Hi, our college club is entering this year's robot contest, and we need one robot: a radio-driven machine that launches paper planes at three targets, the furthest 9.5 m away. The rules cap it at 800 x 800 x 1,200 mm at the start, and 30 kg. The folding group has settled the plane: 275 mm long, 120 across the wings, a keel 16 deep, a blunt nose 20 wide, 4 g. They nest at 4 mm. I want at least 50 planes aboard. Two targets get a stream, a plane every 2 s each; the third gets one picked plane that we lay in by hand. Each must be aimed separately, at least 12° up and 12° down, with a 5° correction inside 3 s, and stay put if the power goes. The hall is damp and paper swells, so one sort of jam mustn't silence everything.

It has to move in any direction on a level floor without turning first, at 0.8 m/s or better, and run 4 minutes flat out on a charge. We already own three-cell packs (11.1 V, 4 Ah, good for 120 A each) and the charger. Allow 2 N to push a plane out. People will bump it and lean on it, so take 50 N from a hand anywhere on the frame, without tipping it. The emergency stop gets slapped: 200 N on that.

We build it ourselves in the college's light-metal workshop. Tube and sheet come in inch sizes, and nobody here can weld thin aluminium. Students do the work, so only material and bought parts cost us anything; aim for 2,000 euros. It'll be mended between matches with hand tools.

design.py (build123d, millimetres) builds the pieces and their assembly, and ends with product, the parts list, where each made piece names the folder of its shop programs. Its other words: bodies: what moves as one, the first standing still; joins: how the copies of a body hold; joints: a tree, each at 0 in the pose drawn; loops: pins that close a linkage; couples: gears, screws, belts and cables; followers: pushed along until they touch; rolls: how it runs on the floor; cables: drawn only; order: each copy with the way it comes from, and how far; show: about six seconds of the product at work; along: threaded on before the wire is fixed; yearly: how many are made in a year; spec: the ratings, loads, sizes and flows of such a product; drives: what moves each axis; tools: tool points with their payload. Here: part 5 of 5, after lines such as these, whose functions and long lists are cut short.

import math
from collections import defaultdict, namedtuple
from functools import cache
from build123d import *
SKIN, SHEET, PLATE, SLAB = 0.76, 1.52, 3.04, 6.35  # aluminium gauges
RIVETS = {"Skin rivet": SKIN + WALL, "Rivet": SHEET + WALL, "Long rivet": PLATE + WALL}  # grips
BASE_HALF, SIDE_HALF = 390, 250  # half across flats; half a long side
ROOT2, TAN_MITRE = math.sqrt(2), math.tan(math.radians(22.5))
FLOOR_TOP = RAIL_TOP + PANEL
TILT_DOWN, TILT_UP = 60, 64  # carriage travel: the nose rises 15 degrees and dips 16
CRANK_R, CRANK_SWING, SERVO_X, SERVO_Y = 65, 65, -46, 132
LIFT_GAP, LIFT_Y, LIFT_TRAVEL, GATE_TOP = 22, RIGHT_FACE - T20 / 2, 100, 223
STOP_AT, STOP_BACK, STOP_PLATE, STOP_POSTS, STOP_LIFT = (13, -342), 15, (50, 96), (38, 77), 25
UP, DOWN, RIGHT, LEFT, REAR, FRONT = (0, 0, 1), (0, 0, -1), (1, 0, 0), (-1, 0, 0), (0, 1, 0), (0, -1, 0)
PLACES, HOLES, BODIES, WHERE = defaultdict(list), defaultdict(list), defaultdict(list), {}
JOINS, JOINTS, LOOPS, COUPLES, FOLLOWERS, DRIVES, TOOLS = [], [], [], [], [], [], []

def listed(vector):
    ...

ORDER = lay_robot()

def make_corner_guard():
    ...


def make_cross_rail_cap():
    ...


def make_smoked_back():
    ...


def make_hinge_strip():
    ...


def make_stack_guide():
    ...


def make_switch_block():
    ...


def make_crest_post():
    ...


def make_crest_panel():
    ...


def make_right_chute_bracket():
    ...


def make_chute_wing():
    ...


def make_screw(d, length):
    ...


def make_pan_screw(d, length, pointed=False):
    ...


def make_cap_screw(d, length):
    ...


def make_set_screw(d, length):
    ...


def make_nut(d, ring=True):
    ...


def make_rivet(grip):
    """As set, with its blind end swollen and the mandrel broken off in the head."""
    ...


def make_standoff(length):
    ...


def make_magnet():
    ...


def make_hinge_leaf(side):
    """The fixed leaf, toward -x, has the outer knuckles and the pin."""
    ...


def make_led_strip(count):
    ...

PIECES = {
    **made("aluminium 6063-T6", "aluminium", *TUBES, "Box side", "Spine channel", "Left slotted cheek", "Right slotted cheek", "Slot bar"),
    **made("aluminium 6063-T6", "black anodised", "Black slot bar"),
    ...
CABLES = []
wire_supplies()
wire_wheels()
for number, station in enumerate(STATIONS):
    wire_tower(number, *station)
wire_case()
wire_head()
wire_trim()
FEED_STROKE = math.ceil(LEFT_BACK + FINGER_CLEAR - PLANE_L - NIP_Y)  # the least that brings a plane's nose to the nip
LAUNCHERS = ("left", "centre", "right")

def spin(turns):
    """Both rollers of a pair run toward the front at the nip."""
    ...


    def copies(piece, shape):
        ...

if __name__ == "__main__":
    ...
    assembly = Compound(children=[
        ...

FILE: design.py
        *copies("Chute wing", make_chute_wing()),  # Chute wing
        *copies("Crest post", make_crest_post()),  # Crest post
        *copies("Right chute bracket", make_right_chute_bracket()),  # Right chute bracket
        *copies("Crest panel", make_crest_panel()),  # Crest panel
        *copies("Smoked back", make_smoked_back()),  # Smoked back
        *copies("Hinge strip", make_hinge_strip()),  # Hinge strip
        *copies("Door hinge", make_hinge_leaf(-1)),  # Door hinge
        *copies("Door hinge leaf", make_hinge_leaf(1)),  # Door hinge leaf
        *copies("Door magnet", make_magnet()),  # Door magnet
        *copies("Stack guide", make_stack_guide()),  # Stack guide
        *copies("Switch block", make_switch_block()),  # Switch block
        *copies("Long LED strip", make_led_strip(15)),  # Long LED strip
        *copies("Short LED strip", make_led_strip(6)),  # Short LED strip
        *copies("Red guard", make_corner_guard()),  # Red guard
        *copies("Black guard", make_corner_guard()),  # Black guard
        *copies("Cross rail cap", make_cross_rail_cap()),  # Cross rail cap
        *copies("Cap screw M1.6x3", make_cap_screw(1.6, 3)),  # Cap screw M1.6x3
        *copies("Cap screw M3x6", make_cap_screw(3, 6)),  # Cap screw M3x6
        *copies("Cap screw M4x8", make_cap_screw(4, 8)),  # Cap screw M4x8
        *copies("Lock nut M3", make_nut(3)),  # Lock nut M3
        *copies("Lock nut M4", make_nut(4)),  # Lock nut M4
        *copies("Long rivet", make_rivet(RIVETS["Long rivet"])),  # Long rivet
        *copies("Nut M3", make_nut(3, ring=False)),  # Nut M3
        *copies("Pan screw M3x40", make_pan_screw(3, 40)),  # Pan screw M3x40
        *copies("Pan screw M3x60", make_pan_screw(3, 60)),  # Pan screw M3x60
        *copies("Pan screw M4x60", make_pan_screw(4, 60)),  # Pan screw M4x60
        *copies("Pan screw M4x75", make_pan_screw(4, 75)),  # Pan screw M4x75
        *copies("Pan screw M4x80", make_pan_screw(4, 80)),  # Pan screw M4x80
        *copies("Rivet", make_rivet(RIVETS["Rivet"])),  # Rivet
        *copies("Screw M3x6", make_screw(3, 6)),  # Screw M3x6
        *copies("Screw M3x8", make_screw(3, 8)),  # Screw M3x8
        *copies("Screw M3x10", make_screw(3, 10)),  # Screw M3x10
        *copies("Screw M3x12", make_screw(3, 12)),  # Screw M3x12
        *copies("Screw M3x14", make_screw(3, 14)),  # Screw M3x14
        *copies("Screw M3x16", make_screw(3, 16)),  # Screw M3x16
        *copies("Screw M3x20", make_screw(3, 20)),  # Screw M3x20
        *copies("Screw M3x22", make_screw(3, 22)),  # Screw M3x22
        *copies("Screw M3x25", make_screw(3, 25)),  # Screw M3x25
        *copies("Screw M3x28", make_screw(3, 28)),  # Screw M3x28
        *copies("Screw M3x30", make_screw(3, 30)),  # Screw M3x30
        *copies("Screw M3x35", make_screw(3, 35)),  # Screw M3x35
        *copies("Screw M4x12", make_screw(4, 12)),  # Screw M4x12
        *copies("Screw M4x14", make_screw(4, 14)),  # Screw M4x14
        *copies("Screw M4x45", make_screw(4, 45)),  # Screw M4x45
        *copies("Set screw M3x4", make_set_screw(3, 4)),  # Set screw M3x4
        *copies("Set screw M3x6", make_set_screw(3, 6)),  # Set screw M3x6
        *copies("Set screw M3x12", make_set_screw(3, 12)),  # Set screw M3x12
        *copies("Set screw M4x4", make_set_screw(4, 4)),  # Set screw M4x4
        *copies("Set screw M4x5", make_set_screw(4, 5)),  # Set screw M4x5
        *copies("Set screw M4x6", make_set_screw(4, 6)),  # Set screw M4x6
        *copies("Skin rivet", make_rivet(RIVETS["Skin rivet"])),  # Skin rivet
        *copies("Standoff M3x12", make_standoff(12)),  # Standoff M3x12
        *copies("Standoff M3x20", make_standoff(20)),  # Standoff M3x20
        *copies("Standoff M3x25", make_standoff(25)),  # Standoff M3x25
        *copies("Tapping screw 2.2x9.5", make_pan_screw(2.2, 9.5, pointed=True)),  # Tapping screw 2.2x9.5
        *copies("Tapping screw 2.2x13", make_pan_screw(2.2, 13, pointed=True)),  # Tapping screw 2.2x13
        *copies("Tapping screw 2.9x9.5", make_pan_screw(2.9, 9.5, pointed=True)),  # Tapping screw 2.9x9.5
        *copies("Tapping screw 2.9x13", make_pan_screw(2.9, 13, pointed=True)),  # Tapping screw 2.9x13
        *copies("Tapping screw 2.9x16", make_pan_screw(2.9, 16, pointed=True)),  # Tapping screw 2.9x16
        *copies("Tapping screw 2.9x25", make_pan_screw(2.9, 25, pointed=True)),  # Tapping screw 2.9x25
    ])

product = {
    "name": "Paper-plane launching contest robot",
    "yearly": 1,
    "pieces": PIECES,
    "bodies": BODIES,
    "joins": JOINS,
    "joints": JOINTS,
    "loops": LOOPS,
    "couples": COUPLES,
    "followers": FOLLOWERS,
    "drives": DRIVES,  # speeds are those at the packs' 11.1 V
    "tools": TOOLS,
    "rolls": {"along": listed(Vector(1, -1, 0) / ROOT2), "wheels": [[f"wheel {k}", f"Omni wheel rollers-{2 * k - 1}", f"Omni wheel rollers-{2 * k}"] for k in (1, 3)]},
    # Rails: two 3S packs (11.1 V, 4 Ah, 120 A), never joined, plug into the power board (XT90, 6 mm2). It has five circuits, each with a 30 A fuse and a 35 A relay:
    #   pack 1 (29 A rated, 59 A peak): driver boards 1 and 2 (12.4 A, 28 A); driver boards 3 and 4 and the converter (15 A, 30 A); an XT30 and 2.5 mm2 to each board;
    #   pack 2 (46 A rated, 90 A peak): left, centre and right roller pairs (15.4 A, 30 A each); an XT60 and 2.5 mm2 to each pair of controllers.
    #   Live 11.1 V from pack 1, through a 3 A fuse and the main switch: relay coils, fan, control board and the driver boards' Nanos, which so keep their positions in a stop.
    #   5 V, 10 A from the converter (7.5 A fuse, 1 mm2): servos and LED strips, each outlet behind a 2 A resettable fuse. 5 V of each Nano: encoders. 5 V, 0.1 A from a 78M05 on the control board: receiver.
    #   The packs are bare hobby packs, taken out to be charged on a balance charger. Each has a 100 A fuse in its red lead, at the cells, and a balance lead to the power board
    #   (JST XH 4, an extension with 1 kilohm in each core at the pack's end, left off for charging), by which the controller reads every cell: it opens the relays when one falls below 3.3 V.
    # Stop: its NC contact feeds a relay that holds itself and all other coils, so only the start button arms it again. The controller then precharges the five circuits
    #   through 2.2 ohm for 0.3 s and closes their relays. It reads the armed line and the circuits' volts, and won't start with a welded contact or with a stick off centre.
    # Driver boards 1 to 4, bridge 1 (15 A fuse; 5.5 A, measured and held to 12 A): wheels 2, 3, 4 and 1; a 1 mm2 pair to the motor, a grey four-core lead to its encoder.
    # Driver boards 1 to 3, bridge 2 (0.7 A, limits itself to 1.9 A): left, centre and right tilt motors, wired likewise; a black two-core lead to each limit switch.
    # Driver board 4, bridge 2 (0.2 A): the stack lift's motor and encoder, in one black six-core lead; a two-core lead each to its home switch and its stack switch.
    # Six 30 A brushless controllers in the case (7.7 A, 15 A peak each): three black 1 mm2 wires to each roller; green two-core leads bring their pulses.
    # Control board: three servos (orange three-core leads), roller encoder, receiver (wrapped harness), LED strips (dimmed to 2 A), I2C and live supply to each driver board,
    #   a grey four-core lead to the power board.
    # Signal plugs of the control and driver boards: JST XH 2 live supply, XH 3 servos and lamps, XH 4 bus; JST PH 3 limit switches, PH 4 encoders and receiver, PH 5 link, PH 6 roller pulses.
    # Leads are tied to the towers and posts every 100 mm, and a lead of several cores ends at one point; plugs and most ties are not drawn
    "cables": CABLES,
    "order": ORDER,
    "show": [
        {"move": {"wheel 2": 360, "wheel 4": -360, "roll": 300, "fan": 720}, "seconds": 1},
        {"move": {"left carriage": -TILT_DOWN, "centre carriage": -30, "right carriage": -TILT_DOWN, "tray": LIFT_TRAVEL, "fan": 1800}, "seconds": 1.8},
        {"move": {**spin(4), **{f"{side} crank": 2 * CRANK_SWING for side in LAUNCHERS}, "fan": 2520}, "seconds": 1, "steady": True},
        {"move": {**spin(8), **{f"{side} crank": 0 for side in LAUNCHERS}, "fan": 3240}, "seconds": 1, "steady": True},
        {"move": {**{f"{side} carriage": 0 for side in LAUNCHERS}, "tray": 0, "fan": 4320}, "seconds": 1.4},
    ],
    "spec": {
        "size": [2 * BASE_HALF + 12, 2 * BASE_HALF + 8, 950],
        "grams": 23000,
        "volts": 11.1,
        "work": [{"drive": f"{side} crank", "by": "motor", "out": f"{side} pusher", "travel": FEED_STROKE, "newtons": 2, "rated": 330} for side in LAUNCHERS],
        "loads": [{"on": "Stop plate-1", "newtons": 200, "way": list(DOWN), "at": [STOP_AT[0], STOP_AT[1] + STOP_BACK, FLOOR_TOP + STOP_LIFT + PLATE]}],  # a slap on the button
    },
}
